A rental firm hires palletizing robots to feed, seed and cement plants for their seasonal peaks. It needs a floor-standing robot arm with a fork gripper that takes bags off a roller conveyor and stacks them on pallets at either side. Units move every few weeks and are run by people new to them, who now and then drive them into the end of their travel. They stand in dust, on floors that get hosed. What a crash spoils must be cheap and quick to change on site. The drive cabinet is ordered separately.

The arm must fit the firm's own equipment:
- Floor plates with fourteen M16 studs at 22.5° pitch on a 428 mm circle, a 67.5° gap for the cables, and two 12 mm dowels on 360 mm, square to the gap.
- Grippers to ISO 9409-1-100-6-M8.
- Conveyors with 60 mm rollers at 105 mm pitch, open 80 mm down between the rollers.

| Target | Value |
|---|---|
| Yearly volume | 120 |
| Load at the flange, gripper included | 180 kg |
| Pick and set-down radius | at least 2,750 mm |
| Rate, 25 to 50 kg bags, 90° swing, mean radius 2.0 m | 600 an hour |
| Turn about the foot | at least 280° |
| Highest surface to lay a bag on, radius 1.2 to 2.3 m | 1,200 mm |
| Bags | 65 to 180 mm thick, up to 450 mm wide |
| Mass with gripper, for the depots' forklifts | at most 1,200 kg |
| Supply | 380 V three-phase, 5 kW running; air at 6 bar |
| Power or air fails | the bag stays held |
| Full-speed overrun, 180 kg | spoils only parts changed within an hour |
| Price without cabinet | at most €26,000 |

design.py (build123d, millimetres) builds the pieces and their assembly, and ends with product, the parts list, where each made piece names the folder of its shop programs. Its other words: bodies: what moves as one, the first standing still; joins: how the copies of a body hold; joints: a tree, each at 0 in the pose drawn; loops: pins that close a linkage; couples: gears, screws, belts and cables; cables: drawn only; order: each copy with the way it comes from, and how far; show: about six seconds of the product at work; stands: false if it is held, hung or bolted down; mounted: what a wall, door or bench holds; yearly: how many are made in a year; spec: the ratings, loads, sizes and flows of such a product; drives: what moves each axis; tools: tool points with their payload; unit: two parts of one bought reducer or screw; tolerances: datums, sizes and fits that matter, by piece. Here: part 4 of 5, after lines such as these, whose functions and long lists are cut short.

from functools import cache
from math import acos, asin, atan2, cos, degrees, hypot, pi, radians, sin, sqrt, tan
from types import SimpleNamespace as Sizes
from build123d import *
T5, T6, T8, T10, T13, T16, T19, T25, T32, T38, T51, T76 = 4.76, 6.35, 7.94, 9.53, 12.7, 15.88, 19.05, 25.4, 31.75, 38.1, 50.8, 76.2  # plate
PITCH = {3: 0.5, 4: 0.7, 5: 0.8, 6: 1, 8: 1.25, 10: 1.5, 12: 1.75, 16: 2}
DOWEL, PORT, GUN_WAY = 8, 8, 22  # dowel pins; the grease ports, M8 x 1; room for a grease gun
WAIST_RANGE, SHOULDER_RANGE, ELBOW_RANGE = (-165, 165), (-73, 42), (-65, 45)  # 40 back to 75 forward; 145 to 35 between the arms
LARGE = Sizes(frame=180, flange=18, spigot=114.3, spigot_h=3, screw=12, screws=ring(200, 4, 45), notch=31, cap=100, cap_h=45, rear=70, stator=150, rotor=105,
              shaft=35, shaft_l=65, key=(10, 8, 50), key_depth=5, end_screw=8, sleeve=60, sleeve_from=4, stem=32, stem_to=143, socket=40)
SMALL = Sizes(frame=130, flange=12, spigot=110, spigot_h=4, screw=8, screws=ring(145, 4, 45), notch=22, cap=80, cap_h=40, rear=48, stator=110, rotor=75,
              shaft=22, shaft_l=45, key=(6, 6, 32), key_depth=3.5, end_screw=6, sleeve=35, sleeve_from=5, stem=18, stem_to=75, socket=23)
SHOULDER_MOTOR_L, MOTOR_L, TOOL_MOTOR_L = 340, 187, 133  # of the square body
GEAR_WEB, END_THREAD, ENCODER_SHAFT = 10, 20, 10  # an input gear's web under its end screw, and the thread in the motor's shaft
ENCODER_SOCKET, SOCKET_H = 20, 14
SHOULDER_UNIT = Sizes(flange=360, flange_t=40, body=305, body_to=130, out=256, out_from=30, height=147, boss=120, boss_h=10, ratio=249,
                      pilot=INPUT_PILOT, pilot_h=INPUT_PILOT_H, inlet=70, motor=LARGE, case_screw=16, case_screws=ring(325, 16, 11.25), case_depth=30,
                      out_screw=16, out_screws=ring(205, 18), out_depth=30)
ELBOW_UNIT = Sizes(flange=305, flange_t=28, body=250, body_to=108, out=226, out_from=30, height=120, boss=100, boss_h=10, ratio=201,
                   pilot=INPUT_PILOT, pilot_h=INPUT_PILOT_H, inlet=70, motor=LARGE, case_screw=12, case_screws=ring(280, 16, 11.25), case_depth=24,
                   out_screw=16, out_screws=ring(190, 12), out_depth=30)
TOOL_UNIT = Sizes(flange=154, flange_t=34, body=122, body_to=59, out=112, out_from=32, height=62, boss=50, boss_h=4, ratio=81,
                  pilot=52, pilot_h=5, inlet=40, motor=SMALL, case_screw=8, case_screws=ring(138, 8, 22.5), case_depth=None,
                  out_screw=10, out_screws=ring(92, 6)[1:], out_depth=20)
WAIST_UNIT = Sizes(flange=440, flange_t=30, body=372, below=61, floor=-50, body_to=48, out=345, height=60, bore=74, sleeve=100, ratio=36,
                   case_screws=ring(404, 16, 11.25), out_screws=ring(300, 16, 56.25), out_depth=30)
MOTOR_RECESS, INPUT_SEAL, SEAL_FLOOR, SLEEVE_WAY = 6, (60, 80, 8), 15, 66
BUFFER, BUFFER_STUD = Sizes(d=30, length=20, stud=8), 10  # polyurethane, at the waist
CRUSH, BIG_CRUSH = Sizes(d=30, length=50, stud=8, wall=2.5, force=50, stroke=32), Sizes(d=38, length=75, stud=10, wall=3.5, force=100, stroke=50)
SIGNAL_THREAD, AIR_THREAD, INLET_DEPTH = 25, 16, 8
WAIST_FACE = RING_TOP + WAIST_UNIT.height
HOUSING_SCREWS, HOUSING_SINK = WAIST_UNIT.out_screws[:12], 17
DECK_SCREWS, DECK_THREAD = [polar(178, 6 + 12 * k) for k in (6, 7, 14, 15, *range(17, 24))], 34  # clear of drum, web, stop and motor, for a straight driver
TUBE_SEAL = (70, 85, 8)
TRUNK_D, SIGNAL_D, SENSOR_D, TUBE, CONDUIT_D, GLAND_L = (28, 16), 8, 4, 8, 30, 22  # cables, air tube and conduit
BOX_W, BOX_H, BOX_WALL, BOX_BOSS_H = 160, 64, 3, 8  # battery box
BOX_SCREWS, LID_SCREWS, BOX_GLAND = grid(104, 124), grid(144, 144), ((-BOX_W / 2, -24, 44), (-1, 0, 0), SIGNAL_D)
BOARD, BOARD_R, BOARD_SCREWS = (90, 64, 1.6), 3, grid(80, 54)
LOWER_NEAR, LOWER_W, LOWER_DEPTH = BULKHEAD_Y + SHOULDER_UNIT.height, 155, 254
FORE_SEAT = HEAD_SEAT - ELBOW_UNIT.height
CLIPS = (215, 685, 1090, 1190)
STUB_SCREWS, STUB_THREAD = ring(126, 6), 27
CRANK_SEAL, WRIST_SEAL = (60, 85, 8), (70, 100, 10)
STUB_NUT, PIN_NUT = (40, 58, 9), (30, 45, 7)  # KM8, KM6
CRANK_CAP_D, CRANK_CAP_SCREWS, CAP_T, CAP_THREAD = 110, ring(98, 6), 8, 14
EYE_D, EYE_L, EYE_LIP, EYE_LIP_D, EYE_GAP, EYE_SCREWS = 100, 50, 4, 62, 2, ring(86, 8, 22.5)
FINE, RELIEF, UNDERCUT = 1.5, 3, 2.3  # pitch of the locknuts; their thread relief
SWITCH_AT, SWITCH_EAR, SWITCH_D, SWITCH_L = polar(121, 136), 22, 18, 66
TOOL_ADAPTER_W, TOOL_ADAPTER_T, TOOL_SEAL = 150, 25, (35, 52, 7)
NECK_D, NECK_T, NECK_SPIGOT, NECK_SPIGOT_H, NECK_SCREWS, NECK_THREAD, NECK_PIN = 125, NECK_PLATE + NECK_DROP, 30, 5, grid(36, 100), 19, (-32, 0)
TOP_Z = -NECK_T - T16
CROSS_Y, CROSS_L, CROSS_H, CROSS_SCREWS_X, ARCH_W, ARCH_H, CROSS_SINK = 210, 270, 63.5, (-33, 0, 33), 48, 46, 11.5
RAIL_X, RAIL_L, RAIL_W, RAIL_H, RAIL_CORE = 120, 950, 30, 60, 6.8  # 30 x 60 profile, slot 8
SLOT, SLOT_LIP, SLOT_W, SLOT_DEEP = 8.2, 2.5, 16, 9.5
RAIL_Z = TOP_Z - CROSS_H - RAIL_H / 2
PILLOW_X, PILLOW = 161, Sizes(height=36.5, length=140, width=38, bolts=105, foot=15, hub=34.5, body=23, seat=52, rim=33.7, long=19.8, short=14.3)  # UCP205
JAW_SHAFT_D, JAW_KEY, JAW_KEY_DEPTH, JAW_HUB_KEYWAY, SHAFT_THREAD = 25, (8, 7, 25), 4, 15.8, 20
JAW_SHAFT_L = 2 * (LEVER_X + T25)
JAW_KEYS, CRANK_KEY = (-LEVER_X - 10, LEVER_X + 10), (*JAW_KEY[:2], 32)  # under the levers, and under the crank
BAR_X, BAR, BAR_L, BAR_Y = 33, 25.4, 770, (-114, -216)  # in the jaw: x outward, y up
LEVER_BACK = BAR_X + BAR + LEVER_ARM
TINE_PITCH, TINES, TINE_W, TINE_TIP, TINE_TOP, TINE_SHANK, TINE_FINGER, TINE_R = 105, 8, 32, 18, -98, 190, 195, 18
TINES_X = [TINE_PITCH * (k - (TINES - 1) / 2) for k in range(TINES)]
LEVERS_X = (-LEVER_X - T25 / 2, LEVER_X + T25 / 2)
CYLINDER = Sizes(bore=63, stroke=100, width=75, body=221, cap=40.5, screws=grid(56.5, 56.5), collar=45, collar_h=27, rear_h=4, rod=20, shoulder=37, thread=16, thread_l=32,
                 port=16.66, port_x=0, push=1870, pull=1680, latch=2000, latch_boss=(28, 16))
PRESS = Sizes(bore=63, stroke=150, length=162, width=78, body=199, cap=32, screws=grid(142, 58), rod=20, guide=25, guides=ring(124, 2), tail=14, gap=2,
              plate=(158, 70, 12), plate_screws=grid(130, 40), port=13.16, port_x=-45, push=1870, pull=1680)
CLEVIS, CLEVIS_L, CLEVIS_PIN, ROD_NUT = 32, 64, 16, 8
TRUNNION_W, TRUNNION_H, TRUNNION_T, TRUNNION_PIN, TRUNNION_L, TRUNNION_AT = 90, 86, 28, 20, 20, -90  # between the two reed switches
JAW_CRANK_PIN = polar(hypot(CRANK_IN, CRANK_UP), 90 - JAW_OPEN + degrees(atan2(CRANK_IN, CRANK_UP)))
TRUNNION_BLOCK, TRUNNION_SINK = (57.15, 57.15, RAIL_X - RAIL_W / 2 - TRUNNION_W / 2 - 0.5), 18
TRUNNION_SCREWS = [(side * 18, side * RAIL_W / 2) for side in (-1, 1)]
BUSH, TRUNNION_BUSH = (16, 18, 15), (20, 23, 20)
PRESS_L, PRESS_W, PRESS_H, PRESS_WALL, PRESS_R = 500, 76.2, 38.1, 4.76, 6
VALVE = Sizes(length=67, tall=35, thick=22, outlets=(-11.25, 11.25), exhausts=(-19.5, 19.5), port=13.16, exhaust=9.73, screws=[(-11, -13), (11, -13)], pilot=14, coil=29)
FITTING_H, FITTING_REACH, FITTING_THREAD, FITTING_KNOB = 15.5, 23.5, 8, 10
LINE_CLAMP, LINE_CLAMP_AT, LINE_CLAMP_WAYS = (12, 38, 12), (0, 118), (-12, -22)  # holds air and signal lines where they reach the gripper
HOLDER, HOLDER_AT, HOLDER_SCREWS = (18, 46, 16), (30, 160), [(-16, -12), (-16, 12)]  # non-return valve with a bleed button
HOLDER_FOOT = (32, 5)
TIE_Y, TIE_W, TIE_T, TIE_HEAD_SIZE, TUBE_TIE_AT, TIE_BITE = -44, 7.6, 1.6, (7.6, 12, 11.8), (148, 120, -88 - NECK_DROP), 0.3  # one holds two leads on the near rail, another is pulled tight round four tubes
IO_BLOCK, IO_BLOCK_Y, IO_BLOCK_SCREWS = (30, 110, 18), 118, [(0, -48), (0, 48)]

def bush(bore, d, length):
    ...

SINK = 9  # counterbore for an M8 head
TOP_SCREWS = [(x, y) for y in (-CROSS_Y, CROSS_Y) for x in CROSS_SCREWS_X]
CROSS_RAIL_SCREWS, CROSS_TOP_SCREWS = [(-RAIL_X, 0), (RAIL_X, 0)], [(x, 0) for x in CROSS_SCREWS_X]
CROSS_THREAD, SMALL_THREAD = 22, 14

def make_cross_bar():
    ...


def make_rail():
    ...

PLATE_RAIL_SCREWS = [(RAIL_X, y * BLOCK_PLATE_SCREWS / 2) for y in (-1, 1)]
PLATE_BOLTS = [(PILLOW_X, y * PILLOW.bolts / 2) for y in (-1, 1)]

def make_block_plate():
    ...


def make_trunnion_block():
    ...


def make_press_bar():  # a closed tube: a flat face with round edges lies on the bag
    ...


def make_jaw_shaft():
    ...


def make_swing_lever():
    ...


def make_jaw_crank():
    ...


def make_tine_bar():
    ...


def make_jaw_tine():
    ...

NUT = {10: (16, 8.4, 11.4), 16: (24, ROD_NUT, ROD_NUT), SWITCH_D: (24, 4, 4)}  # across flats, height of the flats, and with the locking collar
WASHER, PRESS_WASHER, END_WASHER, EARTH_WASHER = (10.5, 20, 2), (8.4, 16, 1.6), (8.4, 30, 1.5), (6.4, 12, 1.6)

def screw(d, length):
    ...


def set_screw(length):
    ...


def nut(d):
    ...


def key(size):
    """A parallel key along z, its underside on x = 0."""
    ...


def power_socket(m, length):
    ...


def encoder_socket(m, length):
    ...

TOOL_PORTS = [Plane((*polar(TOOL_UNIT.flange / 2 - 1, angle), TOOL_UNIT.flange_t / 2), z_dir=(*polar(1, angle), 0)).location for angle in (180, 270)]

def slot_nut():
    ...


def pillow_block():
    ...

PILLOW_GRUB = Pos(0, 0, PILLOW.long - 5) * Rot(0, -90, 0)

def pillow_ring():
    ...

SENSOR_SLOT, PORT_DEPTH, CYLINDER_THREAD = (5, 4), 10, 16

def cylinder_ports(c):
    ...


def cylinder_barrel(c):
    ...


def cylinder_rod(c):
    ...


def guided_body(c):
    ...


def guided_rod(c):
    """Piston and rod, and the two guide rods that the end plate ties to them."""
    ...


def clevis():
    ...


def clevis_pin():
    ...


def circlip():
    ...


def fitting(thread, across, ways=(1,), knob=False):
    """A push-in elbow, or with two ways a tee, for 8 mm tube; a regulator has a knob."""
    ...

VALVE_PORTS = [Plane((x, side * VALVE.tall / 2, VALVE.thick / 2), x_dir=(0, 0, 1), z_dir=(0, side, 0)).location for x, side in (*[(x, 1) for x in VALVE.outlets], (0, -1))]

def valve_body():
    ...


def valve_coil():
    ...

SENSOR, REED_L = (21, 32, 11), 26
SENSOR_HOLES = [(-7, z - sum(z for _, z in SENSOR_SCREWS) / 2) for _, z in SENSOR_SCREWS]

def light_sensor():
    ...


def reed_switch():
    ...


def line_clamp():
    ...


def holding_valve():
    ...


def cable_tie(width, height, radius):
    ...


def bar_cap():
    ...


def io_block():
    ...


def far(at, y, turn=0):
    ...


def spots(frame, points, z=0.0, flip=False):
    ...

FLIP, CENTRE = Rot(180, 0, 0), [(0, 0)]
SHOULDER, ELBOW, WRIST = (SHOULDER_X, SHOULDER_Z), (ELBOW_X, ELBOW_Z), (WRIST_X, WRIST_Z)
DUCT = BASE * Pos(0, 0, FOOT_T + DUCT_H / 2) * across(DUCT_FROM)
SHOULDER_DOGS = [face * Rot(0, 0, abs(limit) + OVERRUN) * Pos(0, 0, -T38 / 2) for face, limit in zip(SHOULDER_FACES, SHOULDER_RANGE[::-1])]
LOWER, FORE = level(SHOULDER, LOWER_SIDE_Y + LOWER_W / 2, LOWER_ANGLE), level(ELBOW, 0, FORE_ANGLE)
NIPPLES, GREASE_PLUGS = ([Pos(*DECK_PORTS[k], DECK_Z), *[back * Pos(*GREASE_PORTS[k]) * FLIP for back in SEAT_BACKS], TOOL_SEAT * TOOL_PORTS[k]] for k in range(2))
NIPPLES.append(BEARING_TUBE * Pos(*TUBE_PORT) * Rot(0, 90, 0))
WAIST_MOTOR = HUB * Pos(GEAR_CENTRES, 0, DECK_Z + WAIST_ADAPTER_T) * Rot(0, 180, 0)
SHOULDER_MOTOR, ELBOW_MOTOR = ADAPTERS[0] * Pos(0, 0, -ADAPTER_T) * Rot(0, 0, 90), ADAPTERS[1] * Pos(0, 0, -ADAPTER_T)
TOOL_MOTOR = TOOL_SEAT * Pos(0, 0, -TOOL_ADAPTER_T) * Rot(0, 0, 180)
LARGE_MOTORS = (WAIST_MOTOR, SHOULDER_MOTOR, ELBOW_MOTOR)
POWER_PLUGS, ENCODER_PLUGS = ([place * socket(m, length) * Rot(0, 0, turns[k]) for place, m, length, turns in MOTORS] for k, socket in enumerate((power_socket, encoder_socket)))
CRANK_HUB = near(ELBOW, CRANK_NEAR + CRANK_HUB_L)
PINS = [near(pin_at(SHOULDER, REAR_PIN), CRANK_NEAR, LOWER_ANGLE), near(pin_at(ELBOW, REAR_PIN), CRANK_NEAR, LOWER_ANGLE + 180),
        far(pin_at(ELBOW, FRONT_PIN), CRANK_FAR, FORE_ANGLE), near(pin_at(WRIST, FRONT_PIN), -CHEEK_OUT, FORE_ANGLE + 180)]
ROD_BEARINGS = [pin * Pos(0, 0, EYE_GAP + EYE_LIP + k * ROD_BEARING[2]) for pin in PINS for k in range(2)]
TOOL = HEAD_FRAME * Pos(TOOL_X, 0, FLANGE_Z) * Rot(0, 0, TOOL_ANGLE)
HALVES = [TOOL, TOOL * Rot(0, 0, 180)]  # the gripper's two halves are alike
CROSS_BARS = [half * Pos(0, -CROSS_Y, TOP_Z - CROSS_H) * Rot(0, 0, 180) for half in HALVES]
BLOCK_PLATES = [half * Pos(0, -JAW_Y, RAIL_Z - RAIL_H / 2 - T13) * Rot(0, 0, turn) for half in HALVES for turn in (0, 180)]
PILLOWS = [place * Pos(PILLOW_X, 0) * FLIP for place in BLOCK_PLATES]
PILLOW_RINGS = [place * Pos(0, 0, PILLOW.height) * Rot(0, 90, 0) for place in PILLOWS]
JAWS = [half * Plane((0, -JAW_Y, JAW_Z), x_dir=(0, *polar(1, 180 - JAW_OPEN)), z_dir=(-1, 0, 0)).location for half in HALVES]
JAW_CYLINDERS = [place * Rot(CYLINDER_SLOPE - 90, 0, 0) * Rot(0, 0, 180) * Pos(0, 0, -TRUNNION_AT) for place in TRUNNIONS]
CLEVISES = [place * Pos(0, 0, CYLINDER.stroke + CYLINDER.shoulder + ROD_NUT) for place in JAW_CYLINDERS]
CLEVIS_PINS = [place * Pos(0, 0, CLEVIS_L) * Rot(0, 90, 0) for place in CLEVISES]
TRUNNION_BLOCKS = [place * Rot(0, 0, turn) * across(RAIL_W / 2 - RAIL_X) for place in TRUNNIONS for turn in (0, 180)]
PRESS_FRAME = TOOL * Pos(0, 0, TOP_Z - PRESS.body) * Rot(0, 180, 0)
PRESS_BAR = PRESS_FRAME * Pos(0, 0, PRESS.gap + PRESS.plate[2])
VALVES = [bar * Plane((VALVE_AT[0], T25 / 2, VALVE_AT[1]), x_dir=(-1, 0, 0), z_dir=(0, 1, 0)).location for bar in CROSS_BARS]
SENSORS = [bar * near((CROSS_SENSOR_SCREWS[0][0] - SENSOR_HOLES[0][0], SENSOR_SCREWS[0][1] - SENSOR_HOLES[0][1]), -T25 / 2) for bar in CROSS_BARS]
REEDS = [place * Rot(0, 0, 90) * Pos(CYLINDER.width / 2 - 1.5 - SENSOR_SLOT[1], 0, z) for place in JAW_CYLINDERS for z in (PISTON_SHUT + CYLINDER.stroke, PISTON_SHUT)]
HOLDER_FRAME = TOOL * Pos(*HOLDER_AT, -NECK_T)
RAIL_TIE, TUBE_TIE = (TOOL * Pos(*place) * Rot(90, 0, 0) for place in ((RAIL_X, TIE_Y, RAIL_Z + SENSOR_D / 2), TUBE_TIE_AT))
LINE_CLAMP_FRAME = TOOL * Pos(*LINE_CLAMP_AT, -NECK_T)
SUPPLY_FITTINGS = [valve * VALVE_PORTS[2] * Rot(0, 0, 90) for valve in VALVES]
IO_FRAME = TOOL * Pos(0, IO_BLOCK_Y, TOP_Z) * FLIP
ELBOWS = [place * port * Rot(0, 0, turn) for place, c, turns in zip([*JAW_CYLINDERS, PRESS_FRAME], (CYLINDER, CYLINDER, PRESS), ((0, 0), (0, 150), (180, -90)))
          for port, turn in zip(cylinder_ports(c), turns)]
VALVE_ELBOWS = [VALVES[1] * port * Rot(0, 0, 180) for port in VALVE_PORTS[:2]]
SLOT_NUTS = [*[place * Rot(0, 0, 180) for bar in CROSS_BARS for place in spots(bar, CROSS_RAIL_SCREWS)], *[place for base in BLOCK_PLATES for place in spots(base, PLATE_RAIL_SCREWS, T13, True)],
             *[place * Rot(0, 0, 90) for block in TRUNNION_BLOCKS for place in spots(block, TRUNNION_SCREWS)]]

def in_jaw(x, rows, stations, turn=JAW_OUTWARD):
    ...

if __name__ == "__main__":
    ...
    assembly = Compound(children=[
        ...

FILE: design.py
        *[place * screw(10, 30) for place in spots(TOOL, NECK_SCREWS, TOP_Z - WASHER[2], True)],  # Top plate screw
        *[place * make_cross_bar() for place in CROSS_BARS],  # Cross bar
        *[place * screw(8, 30) for place in spots(TOOL, TOP_SCREWS, -NECK_T)],  # Cross bar screw
        *[half * Pos(RAIL_X, 0, RAIL_Z) * Rot(90, 0, 0) * make_rail() for half in HALVES],  # Rail
        *[place * screw(8, 60) for bar in CROSS_BARS for place in spots(bar, CROSS_RAIL_SCREWS, CROSS_H - CROSS_SINK)],  # Rail screw
        *[place * slot_nut() for place in SLOT_NUTS],  # Slot nut
        *[place * make_block_plate() for place in BLOCK_PLATES],  # Block plate
        *[place * screw(8, 20) for base in BLOCK_PLATES for place in spots(base, PLATE_RAIL_SCREWS, flip=True)],  # Block plate screw
        *[place * pillow_block() for place in PILLOWS],  # Pillow block
        *[place * pillow_ring() for place in PILLOW_RINGS],  # Pillow block inner ring
        *[place * PILLOW_GRUB * Pos(0, 0, JAW_SHAFT_D / 2 - 0.01 + 5) * set_screw(5) for place in PILLOW_RINGS],  # Ring set screw
        *[place * screw(10, 45) for base in BLOCK_PLATES for place in spots(base, PLATE_BOLTS, T13)],  # Pillow block bolt
        *[place * bush(*WASHER) for base in BLOCK_PLATES for place in spots(base, PLATE_BOLTS, -PILLOW.foot, True)],  # Pillow block washer
        *[place * nut(10) for base in BLOCK_PLATES for place in spots(base, PLATE_BOLTS, -PILLOW.foot - WASHER[2], True)],  # Pillow block nut
        *[place * make_trunnion_block() for place in TRUNNION_BLOCKS],  # Trunnion block
        *[place * Pos(0, 0, TRUNNION_BLOCK[2] - TRUNNION_BUSH[2]) * bush(*TRUNNION_BUSH) for place in TRUNNION_BLOCKS],  # Trunnion bush
        *[place * screw(8, 50) for block in TRUNNION_BLOCKS for place in spots(block, TRUNNION_SCREWS, TRUNNION_BLOCK[2] - TRUNNION_SINK)],  # Trunnion block screw
        # jaws
        *[jaw * make_jaw_shaft() for jaw in JAWS],  # Jaw shaft
        *[place * key(JAW_KEY) for place in in_jaw(JAW_SHAFT_D / 2 - JAW_KEY_DEPTH, [0], JAW_KEYS, Pos())],  # Jaw key
        *[place * key(CRANK_KEY) for place in in_jaw(JAW_SHAFT_D / 2 - JAW_KEY_DEPTH, [0], [0], Pos())],  # Crank key
        *[jaw * Pos(0, 0, -T32 / 2) * make_jaw_crank() for jaw in JAWS],  # Jaw crank
        *[jaw * Pos(*JAW_CRANK_PIN, -BUSH[2] / 2) * bush(*BUSH) for jaw in JAWS],  # Crank bush
        *[jaw * Pos(0, 0, z - T25 / 2) * make_swing_lever() for jaw in JAWS for z in LEVERS_X],  # Swing lever
        *[place * set_screw(12) for place in in_jaw(-JAW_SHAFT_D / 2 + 0.01 - 12, [0], (LEVERS_X[0], 0, LEVERS_X[1]), Rot(0, -90, 0))],  # Hub set screw
        *[jaw * end * Pos(0, 0, JAW_SHAFT_L / 2) * bush(*END_WASHER) for jaw in JAWS for end in (FLIP, Pos())],  # Shaft washer
        *[jaw * end * Pos(0, 0, JAW_SHAFT_L / 2 + END_WASHER[2]) * screw(8, 16) for jaw in JAWS for end in (FLIP, Pos())],  # Shaft screw
        *[place * make_tine_bar() for place in in_jaw(BAR_X + BAR / 2, BAR_Y, [0], Pos())],  # Tine bar
        *[place * end * Pos(0, 0, BAR_L / 2) * bar_cap() for place in in_jaw(BAR_X + BAR / 2, BAR_Y, [0], Pos()) for end in (FLIP, Pos())],  # Bar cap
        *[place * make_jaw_tine() for place in in_jaw(BAR_X, [TINE_TOP], TINES_X, Rot(0, -90, 0) * Rot(0, 0, -90))],  # Jaw tine
        *[place * screw(6, 35) for place in in_jaw(BAR_X + BAR, BAR_Y, TINES_X)],  # Tine screw
        *[place * screw(8, 45) for place in in_jaw(LEVER_BACK, BAR_Y, LEVERS_X)],  # Lever screw
        # pneumatics
        *[place * cylinder_barrel(CYLINDER) for place in JAW_CYLINDERS],  # Jaw cylinder
        *[place * Pos(0, 0, CYLINDER.stroke) * cylinder_rod(CYLINDER) for place in JAW_CYLINDERS],  # Jaw cylinder rod
        *[place * clevis() for place in CLEVISES],  # Clevis
        *[place * Pos(0, 0, -ROD_NUT) * nut(16) for place in CLEVISES],  # Clevis locknut
        *[place * clevis_pin() for place in CLEVIS_PINS],  # Clevis pin
        *[place * Pos(0, 0, CLEVIS / 2 + 0.15) * circlip() for place in CLEVIS_PINS],  # Circlip
        *[place * reed_switch() for place in REEDS],  # Reed switch
        PRESS_FRAME * guided_body(PRESS),  # Press cylinder-1
        PRESS_FRAME * guided_rod(PRESS),  # Press cylinder rod-1
        *[place * screw(8, 20) for place in spots(TOOL, PRESS.screws, -NECK_T - SINK)],  # Press cylinder screw
        PRESS_BAR * make_press_bar(),  # Press bar-1
        *[place * bush(*PRESS_WASHER) for place in spots(PRESS_BAR, PRESS.plate_screws, PRESS_WALL)],  # Press bar washer
        *[place * screw(8, 16) for place in spots(PRESS_BAR, PRESS.plate_screws, PRESS_WALL + PRESS_WASHER[2])],  # Press bar screw
        *[place * fitting(CYLINDER.port, 19) for place in ELBOWS[:4]],  # Jaw elbow
        *[place * fitting(PRESS.port, 17) for place in (ELBOWS[4], *VALVE_ELBOWS)],  # Press elbow
        ELBOWS[5] * fitting(PRESS.port, 17, knob=True),  # Press regulator-1
        *[place * valve_body() for place in VALVES],  # Valve
        *[place * valve_coil() for place in VALVES],  # Valve coil
        *[place * screw(4, 30) for valve in VALVES for place in spots(valve, VALVE.screws, VALVE.thick)],  # Valve screw
        *[VALVES[0] * port * fitting(VALVE.port, 17, (1, -1)) for port in VALVE_PORTS[:2]],  # Valve tee
        SUPPLY_FITTINGS[0] * fitting(VALVE.port, 17),  # Supply elbow-1
        SUPPLY_FITTINGS[1] * fitting(VALVE.port, 17, (1, -1)),  # Supply tee-1
        *[place * light_sensor() for place in SENSORS],  # Light sensor
        *[place * screw(3, 20) for sensor in SENSORS for place in spots(sensor, SENSOR_HOLES, SENSOR[2])],  # Sensor screw
        IO_FRAME * io_block(),  # Connection block-1
        *[place * screw(4, 30) for place in spots(IO_FRAME, IO_BLOCK_SCREWS, IO_BLOCK[2])],  # Connection block screw
        LINE_CLAMP_FRAME * line_clamp(),  # Line clamp-1
        LINE_CLAMP_FRAME * Pos(0, 0, LINE_CLAMP[2]) * screw(4, 20),  # Line clamp screw-1
        HOLDER_FRAME * holding_valve(),  # Holding valve-1
        *[place * screw(4, 16) for place in spots(HOLDER_FRAME, HOLDER_SCREWS, HOLDER_FOOT[1])],  # Holding valve screw
        RAIL_TIE * Pos(0, 0, -TIE_W / 2) * cable_tie(RAIL_W, RAIL_H + SENSOR_D, 1),  # Rail tie-1
        TUBE_TIE * Pos(0, 0, -TIE_W / 2) * cable_tie(*[2 * (TUBE - TIE_BITE)] * 2, TUBE / 2 - TIE_BITE),  # Tube tie-1
    ])


# ================================================================ the product
def each(name, count=1, share=0):
    """The names of count copies; with share, of the second, third or fourth such lot."""
    return [f"{name}-{share * count + k + 1}" for k in range(count)]


def first(*names):
    return [f"{name}-1" for name in names]


def point(frame, *place):
    return [round(v, 2) for v in (frame * Pos(*place or (0, 0, 0))).position]


def way(frame, *direction):
    return [round(v, 5) for v in (frame * Pos(*direction or (0, 0, 1))).position - frame.position]


def made(material, finish, *names):
    return {name: {"folder": name.lower().replace(" ", "_"), "material": material, "finish": finish} for name in names}


def bought(what, material, finish, grams, threads=(), **more):
    return {"bought": what, "material": material, "finish": finish, "grams": grams, **({"threads": list(threads)} if threads else {}), **more}


def thread(male, d, start, end, pitch=None):
    return {"male": male, "d": d, "pitch": pitch or PITCH[d], "from": list(start), "to": list(end)}


def tapped(points, d, z, depth):
    return [thread(False, d, (x, y, z), (x, y, z + depth)) for x, y in points]


def stud(frame, male, d, length, pitch):
    return thread(male, d, point(frame), point(frame, 0, 0, -length), pitch)


def motor_parts(axis, rating, m, length, grams):
    what = f"AC servo motor {m.frame} frame, 380 V, {rating}, 23-bit multi-turn absolute encoder"
    sockets = [stud(power_socket(m, length), True, m.socket, 10, FINE), stud(encoder_socket(m, length), True, ENCODER_SOCKET, 10, 1)]
    return {f"{axis} motor housing": bought(what, "aluminium", "black paint", round(0.24 * grams), sockets),
            f"{axis} motor stator": bought(what, "electrical steel and copper", "copper", round(0.38 * grams)),
            f"{axis} motor rotor": bought(what, "steel", "bright steel", round(0.27 * grams), tapped(CENTRE, m.end_screw, m.shaft_l, -END_THREAD)),
            f"{axis} motor brake": bought(what, "steel", "zinc steel", round(0.1 * grams)),
            f"{axis} motor encoder": bought(what, "aluminium", "grey plastic", round(0.01 * grams))}


def reducer_parts(axis, rating, u, grams):
    what = f"two-stage cycloidal reducer with main bearings and input gear, {u.ratio}:1, {rating}"
    threads = tapped(u.case_screws, u.case_screw, 0, u.case_depth) if u.case_depth else [stud(port, False, PORT, PORT + 3, 1) for port in TOOL_PORTS]
    return {f"{axis} reducer case": bought(what, "ductile iron", "blackened steel", grams[0], threads),
            f"{axis} reducer output": bought(what, "steel", "bright steel", grams[1], tapped(u.out_screws, u.out_screw, u.height, -u.out_depth)),
            f"{axis} input gear": bought(what, "hardened steel", "ground steel", grams[2])}


def two_rings(names, what, grams):
    return {name: bought(what, "bearing steel 100Cr6", "ground steel", g) for name, g in zip(names, grams)}


def rubber_seal(size, grams):
    return bought("rotary shaft seal {} x {} x {}, type A, nbr".format(*size), "rubber", "black rubber", grams)


def pipe_pitch(d):
    return 0.907 if d < 10 else 1.337


def air_cylinder(name, c, kind, grams, rod_threads):
    what = f"air cylinder {c.bore} x {c.stroke}, {kind}, magnetic piston, {c.push} N at 6 bar"
    ports = [stud(port, False, c.port, PORT_DEPTH, pipe_pitch(c.port)) for port in cylinder_ports(c)]
    return {name: bought(what, "aluminium", "anodised aluminium", grams[0], tapped(c.screws, 8, 0, -CYLINDER_THREAD) + tapped(c.screws, 8, -c.body, CYLINDER_THREAD) + ports),
            f"{name} rod": bought(what, "chromed steel C45", "chrome", grams[1], rod_threads)}


def push_in(what, d, grams):
    return bought(f"push-in {what}, 8 mm tube, swivelling, 10 bar", "brass", "black plastic", grams, [stud(Pos(), True, d, FITTING_THREAD, pipe_pitch(d))])


ORANGE, S355, ALUMINIUM, INOX = "#fca50a paint", "structural steel S355", "aluminium 6061-T6", "stainless steel 304"
WAIST_REDUCER = "hollow cycloidal reducer with main bearings and centre gear, 36:1, rated 3100 N m"
PILLOW_UNIT, VALVE_UNIT = "cast pillow block with sealed ball insert, 205 size, 25 bore", "bistable pneumatic valve 5/2, G1/4, both solenoids at one end, 24 V DC 3 W, with throttle silencers"
BOX_UNIT = "die-cast enclosure 160 x 160 x 67 with lid, gasket and gland, IP65"
# Class 12.9, set with thread lock; the input gears' end screws are sealed with it too. The heads in PAINTED_OVER are touched in after assembly.
SCREWS = {"M3x8": ["Board screw"], "M3x20": ["Sensor screw"], "M4x10": ["Inlet screw", "Lid screw"], "M4x16": ["Holding valve screw"], "M4x20": ["Line clamp screw"],
          "M4x30": ["Valve screw", "Connection block screw"], "M5x12": ["Crank cap screw", "Eye cap screw"], "M5x25": ["Cable frame screw"], "M5x60": ["Junction box screw"],
          "M6x10": ["Clip screw", "Earth screw"], "M6x16": ["Box screw", "Hatch screw"], "M6x25": ["Pivot cap screw", "Tool gear screw"], "M6x30": ["Lead clamp screw"], "M6x35": ["Tine screw"],
          "M8x16": ["Shaft screw", "Press bar screw"], "M8x20": ["Block plate screw", "Press cylinder screw"], "M8x25": ["Input gear screw"], "M8x30": ["Tool motor screw", "Neck screw", "Cross bar screw"],
          "M8x45": ["Lever screw"], "M8x50": ["Trunnion block screw"], "M8x60": ["Rail screw"], "M8x65": ["Tool case screw"], "M10x25": ["Flange screw"],
          "M10x30": ["Top plate screw"], "M10x35": ["Stub screw"], "M10x45": ["Adapter screw", "Pillow block bolt"], "M12x35": ["Motor screw"], "M12x55": ["Elbow case screw"],
          "M12x80": ["Waist motor screw"], "M16x40": ["Pivot screw"], "M16x50": ["Deck screw"], "M16x55": ["Waist case screw", "Gear housing screw"],
          "M16x60": ["Shoulder case screw", "Hub screw", "Forearm screw"]}
PAINTED_OVER = ("Eye cap screw", "Crank cap screw", "Forearm screw", "Stub screw", "Deck screw", "Shoulder case screw", "Pivot screw", "Pivot cap screw")

PIECES = {
    **made(S355, ORANGE, "Foot ring", "Cable tray", "Base shell", "Top ring", "Connector duct", "Duct wall", "Connector flange", "Connector plate", "Waist stop block",
           "Deck", "Side skirt", "Rear skirt", "Front plate", "Web", "Far web", "Cross wall", "Web rib", "Rear plate", "Shelf", "Rod lug", "Lug gusset", "Shoulder drum", "Shoulder bulkhead",
           "Waist dog", "Stop pin", "Stop stand", "Stop post", "Lower arm side", "Lower arm far side", "Lower arm front", "Lower arm back", "Lower arm diaphragm", "Hub drum", "Hub disc", "Head drum", "Head disc", "Shoulder dog",
           "Forearm side", "Forearm top", "Forearm bottom", "Forearm diaphragm", "Forearm nose", "Bearing tube", "Forearm drum", "Forearm bulkhead", "Elbow ear", "Elbow dog",
           "Crank top bar", "Crank rear leg", "Crank front leg", "Crank boss", "Crank hub", "Crank cap", "Rear rod", "Front rod", "Rod eye", "Eye cap",
           "Near cheek", "Far cheek", "Wrist front", "Wrist back", "Wrist floor", "Gear housing"),
    **made(S355, "blackened steel", "Waist adapter", "Motor adapter", "Tool adapter"),
    **made(S355, "zinc steel", "Pin spacer", "Jaw crank"),
    **made(S355, "#8e1b24 paint", "Swing lever"),
    **made("alloy steel 42CrMo4", ORANGE, "Stub shaft", "Wrist shaft", "Pivot cap", "Rod pin"),
    **made("steel C45", "blackened steel", "Tool flange", "Neck", "Jaw shaft", "Cable tube"),
    **made(ALUMINIUM, "anodised aluminium", "Top plate", "Cross bar", "Block plate", "Trunnion block", "Tine bar"),
    **made("aluminium 6063-T6", "anodised aluminium", "Rail", "Press bar"),
    **made(INOX, "stainless steel", "Jaw tine"),
    **made("FR4", "green", "Battery board"),
    **{name: {"bought": f"ISO4762 {size}", "finish": ORANGE if name in PAINTED_OVER else "blackened steel"} for size, names in SCREWS.items() for name in names},
    "Hub set screw": {"bought": "ISO4026 M6x12"}, "Ring set screw": {"bought": "ISO4026 M6x5"}, "Stop pin screw": {"bought": "ISO4026 M6x16"}, "Dowel": {"bought": "ISO2338 8x20"},
    "Adapter O-ring": {"bought": "ORING 115x3"}, "Port O-ring": {"bought": "ORING 8x2"}, "Earth washer": {"bought": "ISO7089 M6"}, "Pillow block nut": {"bought": "ISO7040 M10"},
    **{name: {"bought": "ISO7089 M10"} for name in ("Pillow block washer", "Top plate washer")}, "Press bar washer": {"bought": "ISO7089 M8"}, "Clevis locknut": {"bought": "ISO4035 M16x1.5"},
    **motor_parts("Waist", "4.4 kW, 28 N m, brake 24 V 50 N m", LARGE, MOTOR_L, 23000),
    **motor_parts("Shoulder", "7.5 kW, 48 N m, brake 24 V 80 N m", LARGE, SHOULDER_MOTOR_L, 42000),
    **motor_parts("Elbow", "4.4 kW, 28 N m, brake 24 V 50 N m", LARGE, MOTOR_L, 23000),
    **motor_parts("Tool", "1.3 kW, 8.3 N m, brake 24 V 12 N m", SMALL, TOOL_MOTOR_L, 8500),
    "Waist reducer case": bought(WAIST_REDUCER, "ductile iron", "blackened steel", 36000),
    "Waist reducer output": bought(WAIST_REDUCER, "steel", "bright steel", 40000, tapped(WAIST_UNIT.out_screws, 16, WAIST_UNIT.height, -WAIST_UNIT.out_depth)),
    "Waist centre gear": bought(WAIST_REDUCER, "hardened steel", "ground steel", 8000),
    "Waist pinion": bought("case-hardened input pinion, module 2.5, 21 teeth, bore 35", "case-hardening steel 16MnCr5", "ground steel", 1300),
    **reducer_parts("Shoulder", "rated 7000 N m", SHOULDER_UNIT, (40000, 40000, 1500)),
    **reducer_parts("Elbow", "rated 4200 N m", ELBOW_UNIT, (19000, 25000, 1500)),
    **reducer_parts("Tool", "rated 410 N m", TOOL_UNIT, (4000, 2100, 250)),
    **two_rings(("Crank bearing cup", "Crank bearing cone"), "taper roller bearing 30209, 45 x 85 x 20.75", (158, 322)),
    **two_rings(("Wrist bearing cup", "Wrist bearing cone"), "taper roller bearing 30211, 55 x 100 x 22.75", (230, 470)),
    **two_rings(("Rod bearing outer ring", "Rod bearing inner ring"), "sealed ball bearing 6207-2RS, 35 x 72 x 17", (195, 95)),
    "Pivot shim": bought("pack of shim rings DIN 988, 42 x 52, about 2 mm in all", "spring steel", "bright steel", 12),
    "Input seal": rubber_seal(INPUT_SEAL, 39), "Tube seal": rubber_seal(TUBE_SEAL, 36), "Tool seal": rubber_seal(TOOL_SEAL, 18), "Crank seal": rubber_seal(CRANK_SEAL, 48), "Wrist seal": rubber_seal(WRIST_SEAL, 80),
    "Stub locknut": bought("self-locking shaft nut KM8, M40 x 1.5", "steel", "blackened steel", 80, [thread(False, STUB_NUT[0], (0, 0, 0), (0, 0, STUB_NUT[2]), FINE)]),
    "Pin locknut": bought("self-locking shaft nut KM6, M30 x 1.5", "steel", "blackened steel", 43, [thread(False, PIN_NUT[0], (0, 0, 0), (0, 0, PIN_NUT[2]), FINE)]),
    "Motor key": bought("round-ended feather key 10 x 8 x 50", "steel C45", "bright steel", 30),
    "Tool motor key": bought("round-ended feather key 6 x 6 x 32", "steel C45", "bright steel", 9),
    "Jaw key": bought("round-ended feather key 8 x 7 x 25", "steel C45", "bright steel", 10),
    "Crank key": bought("round-ended feather key 8 x 7 x 32", "steel C45", "bright steel", 13),
    "Grease nipple": bought("straight cone-head grease nipple, M8 x 1", "zinc steel", "zinc steel", 4, [stud(Pos(), True, PORT, 5.5, 1)]),
    "Grease plug": bought("taper screw plug DIN 906, M8 x 1", "zinc steel", "zinc steel", 2, [stud(Pos(), True, PORT, PORT, 1)]),
    "Buffer": bought(f"polyurethane stop buffer {BUFFER.d} x {BUFFER.length}, stud M{BUFFER.stud} x {BUFFER_STUD}", "rubber", "black rubber", 30, [stud(Pos(), True, BUFFER.stud, BUFFER_STUD, PITCH[BUFFER.stud])]),
    **{name: bought(f"one-shot deformation buffer {b.d} x {b.length}, {b.force} kN over {b.stroke} mm, stud M{b.stud} x {BUFFER_STUD}", "steel", ORANGE, grams,
                    [stud(Pos(), True, b.stud, BUFFER_STUD, PITCH[b.stud])]) for name, b, grams in (("Crush buffer", CRUSH, 115), ("Shoulder buffer", BIG_CRUSH, 270))},
    "Power inlet": bought("heavy-duty modular panel plug, size 24 B, 4 motors with brakes and earth, 500 V 70 A, IP65", "aluminium", "grey paint", 480),
    "Signal inlet": bought("circular panel plug M25, 37 pins, 60 V 5 A, IP67", "brass", "nickel", 70, [stud(Pos(), True, SIGNAL_THREAD, T6, FINE)]),
    "Air inlet": bought("push-in bulkhead union M16, 8 mm tube, 10 bar", "brass", "nickel", 35, [stud(Pos(), True, AIR_THREAD, T6, FINE)]),
    "Power plug": bought("keyed elbow motor plug M40, 3 phases, earth and brake, 630 V 75 A", "aluminium", "black paint", 320, [stud(Pos(), False, LARGE.socket, 10, FINE)]),
    "Tool power plug": bought("keyed elbow motor plug M23, 3 phases, earth and brake, 630 V 28 A", "aluminium", "black paint", 90, [stud(Pos(), False, SMALL.socket, 10, FINE)]),
    "Encoder plug": bought("keyed elbow encoder plug, 10 pins, shielded", "aluminium", "black paint", 50, [stud(Pos(), False, ENCODER_SOCKET, 10, 1)]),
    "Distribution box": bought("harness distribution box with 16 mm2 terminals, earth bar and glands, 500 V 76 A, IP65", "aluminium", "black paint", 2200),
    "Junction box": bought("conduit junction box with terminals, glands and a swivel conduit fitting, 500 V 24 A, IP65", "PA6", "black plastic", 420),
    "Battery box": bought(BOX_UNIT, "aluminium", "#9a9c9e paint", 620, tapped(LID_SCREWS, 4, BOX_H, -SMALL_THREAD) + tapped(BOARD_SCREWS, 3, BOX_WALL + BOX_BOSS_H, -BOX_BOSS_H)),
    "Battery box lid": bought("lid with gasket for the enclosure 160 x 160", "aluminium", "#9a9c9e paint", 210),
    "Cable frame": bought("split cable entry frame with strain-relief inserts for 28, 16 and 8 mm, IP65", "PA6", "black plastic", 70),
    "Tube bush": bought("flanged nylon cable bush for a 64 mm bore, 60 inside", "PA6", "black plastic", 7),
    "Lead clamp": bought("twin clamp for a 15 and an 8 mm cable", "PP", "black plastic", 15),
    "Limit switch": bought("inductive safety switch M18 x 1, flush, 5 mm, 24 V, two safe outputs, with lead", "stainless steel", "stainless steel", 70, [thread(True, SWITCH_D, (0, 0, 0), (0, 0, SWITCH_L - 14), 1)]),
    "Switch nut": bought("sensor locknut M18 x 1, 24 across flats", "stainless steel", "stainless steel", 8, [thread(False, SWITCH_D, (0, 0, 0), (0, 0, NUT[SWITCH_D][1]), 1)]),
    "Conduit clip": bought("rubber-lined one-hole clip that grips a 30 mm corrugated tube", "zinc steel", "zinc steel", 21),
    "Slot nut": bought("T-slot nut for 30 mm profile, slot 8, M8, steel", "steel", "zinc steel", 8, tapped(CENTRE, 8, -SLOT_LIP, SLOT_LIP - 8)),
    "Pillow block": bought(PILLOW_UNIT, "cast iron", "black paint", 715),
    "Pillow block inner ring": bought(PILLOW_UNIT, "bearing steel 100Cr6", "bright steel", 86, [stud(PILLOW_GRUB * Pos(0, 0, PILLOW.rim / 2), False, 6, (PILLOW.rim - JAW_SHAFT_D) / 2, 1)]),
    **{name: bought("wrapped composite bush {} x {} x {}".format(*size), "steel with bronze and PTFE lining", "tin-plated steel", grams)
       for name, size, grams in (("Trunnion bush", TRUNNION_BUSH, 15), ("Crank bush", BUSH, 6))},
    "Bar cap": bought("push-in end cap 25.4 square, 5 mm peg", "PA6", "black plastic", 2),
    "Rail tie": bought("nylon cable tie 7.6 wide, 300 long", "PA6", "#e8b020 plastic", 4), "Tube tie": bought("nylon cable tie 7.6 wide, 200 long", "PA6", "black plastic", 2),
    "Shaft washer": bought("large or penny washer M8, 30 x 1.5, zinc steel", "mild steel", "zinc steel", 8),
    **air_cylinder("Jaw cylinder", CYLINDER, f"ISO 15552, cushioned, with centre trunnion MT4 and rear end-position latch of {CYLINDER.latch} N", (2750, 700),
                   [thread(True, CYLINDER.thread, (0, 0, CYLINDER.shoulder), (0, 0, CYLINDER.shoulder + CYLINDER.thread_l), FINE)]),
    **air_cylinder("Press cylinder", PRESS, f"compact guided type with two {PRESS.guide} mm guide rods in bronze bushes and an end plate", (4000, 3100),
                   tapped(PRESS.plate_screws, 8, PRESS.gap, PRESS.plate[2])),
    "Clevis": bought("rod clevis ISO 8140 M16 x 1.5", "steel", "zinc steel", 330, [thread(False, CYLINDER.thread, (0, 0, 0), (0, 0, CLEVIS_L - CLEVIS), FINE)]),
    "Clevis pin": bought("headed clevis pin 16 x 36 with circlip groove, hardened", "steel", "zinc steel", 64),
    "Circlip": bought("shaft circlip DIN 471 16 x 1, groove 15.2 x 1.1", "spring steel", "blackened steel", 1, flexible=True),
    "Jaw elbow": push_in("elbow G3/8", CYLINDER.port, 40), "Press elbow": push_in("elbow G1/4", PRESS.port, 30),
    "Press regulator": push_in("elbow G1/4 with pressure regulator 1 to 8 bar and free return", PRESS.port, 55), "Valve tee": push_in("tee G1/4", VALVE.port, 30),
    "Supply elbow": push_in("elbow G1/4", VALVE.port, 30), "Supply tee": push_in("tee G1/4", VALVE.port, 30),
    "Holding valve": bought("non-return valve with a bleed button, push-in 8 mm, 10 bar", "aluminium", "black plastic", 45),
    "Valve": bought(VALVE_UNIT, "aluminium", "aluminium", 130, [stud(port, False, VALVE.port, FITTING_THREAD + 1, pipe_pitch(VALVE.port)) for port in VALVE_PORTS]),
    "Valve coil": bought(VALVE_UNIT, "PA6", "black plastic", 90),
    "Light sensor": bought("diffuse light sensor 24 V PNP, 1 m, with lead", "PBT", "black plastic", 20),
    "Reed switch": bought("reed switch for cylinder slots, 24 V, with clamp screw and lead", "PA6", "black plastic", 2),
    "Line clamp": bought("screw-down clamp for two 8 mm lines", "PA6", "black plastic", 5),
    "Connection block": bought("sensor and valve connection block, 8 x M8, two signals each, 24 V 2 A", "PBT", "black plastic", 90),
}


# ---------------------------------------------------------------- weldments: each piece, where it comes from, and what it is welded to (MAG fillets; single-bevel butts at the bearing tube)
# What is faced, bored or tapped after welding is cut in the whole weldment on a boring mill; its program is written for the lone piece
UPWARD, DOWNWARD, NEAR, FAR, AHEAD, BEHIND = [0, 0, 1], [0, 0, -1], [0, -1, 0], [0, 1, 0], [1, 0, 0], [-1, 0, 0]
LOWER_OUT, LOWER_IN, LOWER_BACK = (way(LOWER, *d) for d in (AHEAD, BEHIND, UPWARD))
FORE_OUT, FORE_IN, FORE_UP = (way(FORE, *d) for d in (AHEAD, BEHIND, UPWARD))


def box_arm(arm, plates, up, ends):
    """Diaphragms, flanges and ends stand on the near side plate, and get their inner fillets while the box is open; the far side closes it."""
    (near_side, far_side, *flanges), walls = plates, each(f"{arm} diaphragm", 2)
    return [(near_side, None, []), *[(wall, FAR, [near_side]) for wall in walls],
            *[(flange, [side * v for v in up], [near_side, *walls]) for flange, side in zip(flanges, (1, -1))],
            *[(end, coming_from, [near_side, *flanges]) for end, coming_from in ends.items()], (far_side, FAR, [*flanges, *ends])]


LOWER_PLATES, FORE_PLATES = first("Lower arm side", "Lower arm far side", "Lower arm back", "Lower arm front"), [*each("Forearm side", 2), *first("Forearm top", "Forearm bottom")]
WELDMENTS = {
    "base": [("Foot ring-1", None, []), ("Base shell-1", UPWARD, ["Foot ring-1"]), ("Connector duct-1", way(DUCT), first("Foot ring", "Base shell")),
             ("Duct wall-1", UPWARD, first("Connector duct", "Foot ring")), ("Top ring-1", UPWARD, ["Base shell-1"]), ("Connector flange-1", way(DUCT), ["Connector duct-1"]),
             ("Waist stop block-1", UPWARD, first("Connector duct", "Base shell")), ("Cable tray-1", DOWNWARD, ["Foot ring-1"])],
    "turntable": [("Deck-1", None, []), *[(skirt, DOWNWARD, ["Deck-1"]) for skirt in each("Side skirt", 2)], ("Rear skirt-1", DOWNWARD, ["Deck-1", *each("Side skirt", 2)]),
                  ("Waist dog-1", DOWNWARD, ["Deck-1"]), ("Web-1", UPWARD, ["Deck-1"]), ("Far web-1", UPWARD, ["Deck-1"]), ("Cross wall-1", UPWARD, first("Deck", "Web", "Far web")),
                  ("Front plate-1", AHEAD, [*first("Deck", "Web", "Far web"), *each("Side skirt", 2)]),
                  ("Web rib-1", NEAR, first("Web", "Deck")), ("Rear plate-1", BEHIND, first("Deck", "Web")), ("Shoulder drum-1", NEAR, first("Web", "Far web", "Cross wall", "Front plate")),
                  ("Shoulder bulkhead-1", FAR, ["Shoulder drum-1"]), ("Stop stand-1", FAR, first("Deck", "Front plate")),
                  ("Shelf-1", UPWARD, ["Rear plate-1"]), ("Rod lug-1", UPWARD, ["Shelf-1"]), ("Lug gusset-1", UPWARD, first("Shelf", "Rod lug"))],
    "lower arm": [*box_arm("Lower arm", LOWER_PLATES, LOWER_BACK, {"Hub drum-1": LOWER_IN, "Head drum-1": LOWER_OUT}), ("Hub disc-1", NEAR, ["Hub drum-1"]),
                  ("Head disc-1", NEAR, ["Head drum-1"]), *[(post, NEAR, ["Head drum-1"]) for post in each("Stop post", 2)],
                  *[(dog, way(place, *AHEAD), ["Hub drum-1"]) for dog, place in zip(each("Shoulder dog", 2), SHOULDER_DOGS)]],
    "forearm": [*box_arm("Forearm", FORE_PLATES, FORE_UP, {"Forearm nose-1": FORE_OUT, "Forearm drum-1": FORE_IN}), ("Bearing tube-1", NEAR, FORE_PLATES[:2]),
                ("Forearm bulkhead-1", NEAR, ["Forearm drum-1"]), ("Elbow ear-1", FAR, ["Forearm drum-1"]), ("Elbow dog-1", FAR, ["Elbow ear-1"])],
    "crank": [("Crank top bar-1", None, []), *[(boss_copy, NEAR, ["Crank top bar-1"]) for boss_copy in each("Crank boss", 2)],
              ("Crank rear leg-1", NEAR, first("Crank top bar", "Crank boss")), ("Crank front leg-1", NEAR, ["Crank top bar-1", "Crank boss-2"]),
              ("Crank hub-1", FAR, first("Crank rear leg", "Crank front leg"))],
    "rear rod": [("Rear rod-1", None, []), ("Rod eye-1", LOWER_IN, ["Rear rod-1"]), ("Rod eye-2", LOWER_OUT, ["Rear rod-1"])],
    "front rod": [("Front rod-1", None, []), ("Rod eye-3", FORE_IN, ["Front rod-1"]), ("Rod eye-4", FORE_OUT, ["Front rod-1"])],
    "wrist": [("Wrist floor-1", None, []), ("Near cheek-1", NEAR, ["Wrist floor-1"]), ("Far cheek-1", FAR, ["Wrist floor-1"]),
              ("Wrist back-1", UPWARD, first("Wrist floor", "Near cheek", "Far cheek")), ("Wrist front-1", AHEAD, first("Wrist floor", "Near cheek", "Far cheek"))],
}


def welded(name):
    return [copy for copy, _, _ in WELDMENTS[name]]


def motor_case(axis):
    return first(*[f"{axis} motor {part}" for part in ("housing", "stator", "brake", "encoder")])


def plugs(k):
    return (each("Power plug", 1, k) if k < 3 else first("Tool power plug")) + each("Encoder plug", 1, k)


def grease(k):
    return each("Grease nipple", 1, k) + each("Grease plug", 1, k)


def clips(*ks):
    return [copy for k in ks for copy in lots(k, Conduit_clip=1, Clip_screw=1)]


def clamps(*ks):
    return [copy for k in ks for copy in lots(k, Lead_clamp=1, Lead_clamp_screw=1)]


def rotor(axis, gear, k):
    return first(f"{axis} motor rotor", gear) + each("Motor key", 1, k) + each("Input gear screw", 1, k)


def adapter_parts(k):
    return [*each("Motor adapter", 1, k), *each("Adapter O-ring", 1, k), *each("Port O-ring", 2, k), *each("Adapter screw", 4, k), *each("Motor screw", 4, k), *each("Input seal", 1, k + 1),
            *grease(k + 1), *plugs(k + 1)]


PIN_COPIES = each("Rod pin", 4)


def pin_parts(k):
    return [PIN_COPIES[k], *each("Pin spacer", 1, k), *each("Pin locknut", 1, k), *each("Rod bearing inner ring", 2, k)]


def rod_parts(k):
    return [*each("Eye cap", 2, k), *each("Eye cap screw", 2 * len(EYE_SCREWS), k), *each("Rod bearing outer ring", 4, k)]


def lots(k, **counts):
    return [copy for name, count in counts.items() for copy in each(name.replace("_", " "), count, k)]


SIDES = ("left", "right")
BODIES = {
    "base": welded("base"),
    "turntable": [*welded("turntable"), *first("Waist reducer output", "Gear housing", "Cable tube", "Waist adapter", "Input seal", "Shoulder reducer case",
                                               "Distribution box", "Battery box", "Battery board", "Battery box lid", "Stop pin", "Stop pin screw", "Shoulder buffer", "Crush buffer"),
                  *lots(0, Dowel=4, Gear_housing_screw=len(HOUSING_SCREWS), Deck_screw=len(DECK_SCREWS), Tube_bush=2, Waist_motor_screw=4, Box_screw=8, Board_screw=4, Lid_screw=4,
                        Shoulder_case_screw=len(SHOULDER_UNIT.case_screws)), *lots(1, Cable_frame=1, Cable_frame_screw=2), *grease(0), *clips(4), *clamps(0),
                  *motor_case("Waist"), *plugs(0), *motor_case("Shoulder"), *adapter_parts(0), *pin_parts(0)],
    "centre gear": ["Waist centre gear-1"],
    "waist rotor": rotor("Waist", "Waist pinion", 0), "shoulder rotor": rotor("Shoulder", "Shoulder input gear", 1), "elbow rotor": rotor("Elbow", "Elbow input gear", 2),
    "lower arm": [*welded("lower arm"), *first("Shoulder reducer output", "Elbow reducer case"), *clips(5, 6), *clamps(1, 2, 3), *motor_case("Elbow"), *adapter_parts(1),
                  *lots(0, Hub_screw=len(SHOULDER_UNIT.out_screws), Elbow_case_screw=len(ELBOW_UNIT.case_screws))],
    "forearm": [*welded("forearm"), *first("Elbow reducer output", "Stub shaft", "Stub locknut"), *each("Crush buffer", 3)[1:], "Grease nipple-5",
                *lots(0, Forearm_screw=len(ELBOW_UNIT.out_screws), Stub_screw=len(STUB_SCREWS), Conduit_clip=len(CLIPS), Clip_screw=len(CLIPS), Crank_bearing_cone=2, Wrist_bearing_cup=2, Wrist_seal=2)],
    "crank": [*welded("crank"), *first("Crank seal", "Crank cap"), *lots(0, Crank_bearing_cup=2, Crank_cap_screw=len(CRANK_CAP_SCREWS)), *pin_parts(1), *pin_parts(2)],
    "rear rod": welded("rear rod") + rod_parts(0), "front rod": welded("front rod") + rod_parts(1),
    "wrist": [*welded("wrist"), *first("Wrist shaft", "Pivot cap", "Pivot shim", "Pivot screw", "Junction box", "Limit switch", "Switch nut", "Tool reducer case", "Tool adapter", "Tool seal"),
              *motor_case("Tool"), *plugs(3), *grease(3), *pin_parts(3),
              *lots(0, Wrist_bearing_cone=2, Pivot_cap_screw=4, Junction_box_screw=2, Tool_case_screw=len(TOOL_UNIT.case_screws), Tool_motor_screw=4)],
    "tool rotor": first("Tool motor rotor", "Tool input gear", "Tool motor key", "Tool gear screw"),
    "gripper": [*first("Tool reducer output", "Tool flange", "Neck", "Top plate", "Supply elbow", "Supply tee", "Connection block", "Line clamp", "Line clamp screw", "Holding valve", "Rail tie", "Tube tie"),
                *each("Dowel", 2, 2), *lots(0, Top_plate_washer=4, Holding_valve_screw=2),
                *lots(0, Flange_screw=len(TOOL_UNIT.out_screws), Neck_screw=6, Top_plate_screw=4, Cross_bar=2, Cross_bar_screw=6, Rail=2, Rail_screw=4, Slot_nut=len(SLOT_NUTS), Block_plate=4,
                      Block_plate_screw=8, Pillow_block=4, Pillow_block_bolt=8, Pillow_block_washer=8, Pillow_block_nut=8, Trunnion_block=4, Trunnion_bush=4, Trunnion_block_screw=8,
                      Press_cylinder=1, Press_cylinder_screw=4, Press_elbow=3, Press_regulator=1, Valve=2, Valve_coil=2, Valve_screw=4, Valve_tee=2, Light_sensor=2, Sensor_screw=4, Connection_block_screw=2)],
    "press": ["Press bar-1", *lots(0, Press_cylinder_rod=1, Press_bar_washer=4, Press_bar_screw=4)],
    **{f"{side} jaw": lots(k, Jaw_shaft=1, Jaw_key=2, Crank_key=1, Jaw_crank=1, Crank_bush=1, Swing_lever=2, Hub_set_screw=3, Shaft_washer=2, Shaft_screw=2, Tine_bar=2, Bar_cap=4, Jaw_tine=TINES,
                           Tine_screw=2 * TINES, Lever_screw=4, Pillow_block_inner_ring=2, Ring_set_screw=2) for k, side in enumerate(SIDES)},
    **{f"{side} cylinder": lots(k, Jaw_cylinder=1, Reed_switch=2, Jaw_elbow=2) for k, side in enumerate(SIDES)},
    **{f"{side} piston": lots(k, Jaw_cylinder_rod=1, Clevis=1, Clevis_locknut=1, Clevis_pin=1, Circlip=1) for k, side in enumerate(SIDES)},
}


def joined(kind, pieces, seats):
    """Equal numbers of the pieces go to each seat."""
    return [[piece, seats[k * len(seats) // len(pieces)], kind] for k, piece in enumerate(pieces)]


# Seals, bushes, caps and dowels have their interference as sold, and are drawn at their nominal size
# Anaerobic sealant closes the faces of gear housing, waist adapter, reducer seats, reducer outputs and bearing caps; it is not listed as a join
JOINS = [
    *[[copy, other, "weld"] for steps in WELDMENTS.values() for copy, _, others in steps for other in others],
    *joined("press", ["Cable tube-1", *each("Dowel", 4)], ["Gear housing-1"]), *joined("press", each("Dowel", 2, 2), first("Tool flange", "Neck")), *joined("press", each("Tube bush", 2), ["Cable tube-1"]),
    *joined("press", each("Input seal", 3), ["Waist adapter-1", *each("Motor adapter", 2)]), ["Tool seal-1", "Tool adapter-1", "press"], ["Tube seal-1", "Waist reducer case-1", "press"],
    *joined("press", ["Crank seal-1", *each("Crank bearing cup", 2)], ["Crank hub-1"]), *joined("press", each("Wrist seal", 2) + each("Wrist bearing cup", 2), ["Bearing tube-1"]),
    *joined("press", each("Trunnion bush", 4), each("Trunnion block", 4)), *joined("press", each("Crank bush", 2), each("Jaw crank", 2)),
    *joined("press", each("Bar cap", 8), each("Tine bar", 4)), *joined("clamp", each("Reed switch", 4), each("Jaw cylinder", 2)),
    *joined("snap", each("Circlip", 2), each("Clevis pin", 2)), ["Rail tie-1", "Rail-1", "tie"],
]


def joint(name, on, frame, limits=None, moves=None, axis=None, kind="hinge"):
    return {"name": name, "type": kind, "on": on, "moves": moves or name, "at": point(frame), "axis": axis or way(frame), **({"range": list(limits)} if limits else {})}


# The controller ties shoulder and elbow together, so that the forearm stays between 12 degrees above the level and 100 below, the rods never fold flat,
# and the gripper clears the forearm, which it would touch at 28; the switch on the wrist backs it up at 13. Here each has its own range
JOINTS = [
    joint("waist", "base", Pos(0, 0, WAIST_FACE), WAIST_RANGE, "turntable"),
    joint("shoulder", "turntable", far(SHOULDER, LOWER_NEAR), SHOULDER_RANGE, "lower arm"),
    joint("elbow", "lower arm", far(ELBOW, FORE_SEAT), ELBOW_RANGE, "forearm"),
    joint("wrist pivot", "forearm", far(WRIST, 0), moves="wrist"), joint("crank pivot", "forearm", CRANK_HUB, moves="crank", axis=FAR),
    joint("rear rod", "turntable", ROD_BEARINGS[1], axis=FAR), joint("front rod", "crank", ROD_BEARINGS[5], axis=FAR),
    joint("tool", "wrist", TOOL, (-180, 180), "gripper"),
    joint("centre gear", "turntable", Pos(0, 0, WAIST_FACE)), joint("waist rotor", "turntable", WAIST_MOTOR, axis=UPWARD), joint("shoulder rotor", "turntable", SHOULDER_MOTOR),
    joint("elbow rotor", "lower arm", ELBOW_MOTOR, axis=FAR), joint("tool rotor", "wrist", TOOL_MOTOR, axis=UPWARD),
    joint("press", "gripper", PRESS_FRAME, (0, PRESS.stroke), kind="slide"),
    *[j for side, jaw, cylinder in zip(SIDES, JAWS, JAW_CYLINDERS) for j in (
        joint(f"{side} cylinder", "gripper", cylinder * Pos(0, 0, TRUNNION_AT) * Rot(0, 90, 0)),
        joint(f"{side} stroke", f"{side} cylinder", cylinder, (-CYLINDER.stroke, 0), f"{side} piston", kind="slide"), joint(f"{side} jaw", "gripper", jaw))],
]


# ---------------------------------------------------------------- order of assembly
def put(copies, coming_from=None, travel=150):
    return {"put": [copies] if isinstance(copies, str) else copies, **({"from": coming_from, "travel": travel} if coming_from else {})}


def group(name, steps, coming_from=None, travel=400, **more):
    return [{"group": name, "steps": steps}, {**put(f"@{name}", coming_from, travel), **more}]


def weld_up(name):
    return [put(copy, coming_from, 400) for copy, coming_from, _ in WELDMENTS[name]]


def motor_steps(axis, frame, gear, key_copy, end_screw):
    return [put(motor_case(axis) + first(f"{axis} motor rotor")), put(key_copy, way(frame, *AHEAD), 20), put(f"{gear}-1", way(frame)), put(end_screw, way(frame))]


def plug_steps(k):
    return [put(copy, way(places[k]), 20) for copy, places in zip(plugs(k), (POWER_PLUGS, ENCODER_PLUGS))]


def grease_steps(k):
    return [put(copy, way(places[k]), 40) for copy, places in zip(grease(k), (NIPPLES, GREASE_PLUGS))]


def screwed_on(copies, places):
    """Clips or clamps, each followed by its screw."""
    return [put(copy, way(places[k // 2]), 40) for k, copy in enumerate(copies)]


def drive_steps(k, axis, u, inner, outer):
    """Reducer from one side of its bulkhead; adapter and motor from the other."""
    return [*group(f"{axis} reducer", [put(first(f"{axis} reducer case", f"{axis} reducer output")), put(each("Port O-ring", 2, k), outer, 30)], inner, 300),
            put(each(f"{axis} case screw", len(u.case_screws)), outer, 250), *grease_steps(k + 1),
            *group(f"{axis} adapter", [put(each("Motor adapter", 1, k)), put(each("Adapter O-ring", 1, k), inner, 30), put(each("Input seal", 1, k + 1), outer, 30)], outer, 250),
            put(each("Adapter screw", 4, k), outer, 250),
            *group(f"{axis} motor", motor_steps(axis, LARGE_MOTORS[k + 1], f"{axis} input gear", each("Motor key", 1, k + 1), each("Input gear screw", 1, k + 1)), outer),
            put(each("Motor screw", 4, k), outer, 450), *plug_steps(k + 1)]


def bearing(names, k):
    return [f"{name}-{k + 1}" for name in names]


def rod_steps(name, k, coming_from):
    ends = (2 * k, 2 * k + 1)
    fit = [put(bearing(("Rod bearing outer ring", "Rod bearing inner ring"), 2 * e + n), way(PINS[e]), 60) for e in ends for n in range(2)]
    spacers = [put(each("Pin spacer", 1, e), way(PINS[e], *DOWNWARD), 20) for e in ends]
    return [*group(name, weld_up(name) + fit + spacers, coming_from),
            *[step for e in ends for step in (put(PIN_COPIES[e], way(PINS[e], *DOWNWARD), 80), put(each("Pin locknut", 1, e), way(PINS[e]), 30),
                                              put(each("Eye cap", 1, e), way(PINS[e]), 30), put(each("Eye cap screw", len(EYE_SCREWS), e), way(PINS[e]), 30))]]


def on_rail(name, places, side):
    return [copy for copy, place in zip(each(name, len(places)), places) if side * (TOOL.inverse() * place).position.X > 0]


def rail_steps(k, side):
    inward, screws = way(HALVES[k], *BEHIND), [place for block in TRUNNION_BLOCKS for place in spots(block, TRUNNION_SCREWS)]
    return [put(each("Rail", 1, k)), put(on_rail("Slot nut", SLOT_NUTS, side), way(TOOL, *FAR), RAIL_L), put(on_rail("Trunnion block", TRUNNION_BLOCKS, side), inward),
            put(on_rail("Trunnion bush", TRUNNION_BLOCKS, side), inward, 30), put(on_rail("Trunnion block screw", screws, side), inward)]


def cylinder_steps(k):
    out, up = way(JAW_CYLINDERS[k]), way(JAW_CYLINDERS[k], *FAR)
    return [put(lots(k, Jaw_cylinder=1, Jaw_cylinder_rod=1)), put(each("Clevis locknut", 1, k), out), put(each("Clevis", 1, k), out),
            put(each("Jaw elbow", 2, k), up, 30), put(each("Reed switch", 2, k), up, 20)]


def jaw_steps(k):
    out, inward, ends = way(JAWS[k], *AHEAD), way(JAWS[k], *BEHIND), (way(JAWS[k], *DOWNWARD), way(JAWS[k]))
    keys, levers, grubs = each("Jaw key", 2, k), each("Swing lever", 2, k), each("Hub set screw", 3, k)
    return [put(each("Jaw shaft", 1, k)), put(each("Crank key", 1, k), out, 20), put(each("Jaw crank", 1, k), ends[1], 300), put(each("Crank bush", 1, k), ends[1], 30),
            *[put(bearing(("Pillow block", "Pillow block inner ring"), 2 * k + n), end) for n, end in enumerate(ends)], put(each("Ring set screw", 2, k), DOWNWARD, 30), put(keys, out, 20),
            *[put(lever, end) for lever, end in zip(levers, ends)], put(grubs, inward, 40),
            *[put(copy, end, 40) for name in ("Shaft washer", "Shaft screw") for copy, end in zip(each(name, 2, k), ends)],
            put(each("Tine bar", 2, k), inward), put(each("Lever screw", 4, k), out), *[put(each("Bar cap", 4, k)[n::2], end, 20) for n, end in enumerate(ends)],
            put(each("Jaw tine", TINES, k), inward), put(each("Tine screw", 2 * TINES, k), out)]


def half_steps(k):
    """A jaw on its pillow blocks, and the valve and sensor of that side."""
    valve, sensor = way(VALVES[k]), way(SENSORS[k])
    fittings = [put(lots(k, Valve=1, Valve_coil=1)), put((each("Valve tee", 2), each("Press elbow", 3)[1:])[k], UPWARD, 30), put(first("Supply elbow", "Supply tee")[k], DOWNWARD, 30)]
    return [*group(f"{SIDES[k]} jaw", jaw_steps(k), DOWNWARD), put(each("Pillow block bolt", 4, k), UPWARD), put(each("Pillow block washer", 4, k), DOWNWARD, 20),
            put(each("Pillow block nut", 4, k), DOWNWARD, 20), put(each("Clevis pin", 1, k), way(CLEVIS_PINS[k], *DOWNWARD), 45), put(each("Circlip", 1, k), way(CLEVIS_PINS[k]), 20),
            *group(f"{SIDES[k]} valve", fittings, UPWARD), put(each("Valve screw", 2, k), valve, 40), put(each("Light sensor", 1, k), sensor, 40), put(each("Sensor screw", 2, k), sensor, 40)]


GRIPPER_STEPS = [
    *group("near rail", rail_steps(0, 1)), *[step for k, side in enumerate(SIDES) for step in group(f"{side} cylinder", cylinder_steps(k), way(TOOL, *BEHIND))],
    *group("far rail", rail_steps(1, -1), way(TOOL, *BEHIND)), put(each("Cross bar", 2), UPWARD), put(each("Rail screw", 4), UPWARD),
    put(each("Block plate", 4), DOWNWARD), put(each("Block plate screw", 8), DOWNWARD), *half_steps(0), *half_steps(1),
    *group("top plate", [put("Top plate-1"), put("Connection block-1", DOWNWARD), put(each("Connection block screw", 2), DOWNWARD),
                         put(first("Line clamp", "Holding valve"), UPWARD), put(["Line clamp screw-1", *each("Holding valve screw", 2)], UPWARD)], UPWARD), put(each("Cross bar screw", 6), UPWARD),
    put(first("Press cylinder", "Press cylinder rod"), DOWNWARD, 500), put(each("Press cylinder screw", 4), UPWARD), put(first("Press elbow", "Press regulator"), way(TOOL, *FAR), 15),
    put("Press bar-1", DOWNWARD, 60), put(each("Press bar washer", 4), DOWNWARD, 60), put(each("Press bar screw", 4), DOWNWARD, 60), {"put": first("Rail tie", "Tube tie"), "in_place": "tied"}]
DECK_COPIES = each("Deck screw", len(DECK_SCREWS))
CRANK_RINGS, WRIST_RINGS = ("Crank bearing cup", "Crank bearing cone"), ("Wrist bearing cup", "Wrist bearing cone")
# Each weldment is stress relieved, then has its seats faced and bored, and is painted. The harness is drawn in and the reducers and the wrist pivot are greased
# before the gripper goes on; the crank's bearings are packed as they are built. The steps hold solid parts only
ORDER = [
    *group("base", weld_up("base")), put("Cable frame-1", way(DUCT)), put(each("Cable frame screw", 2), way(DUCT)),
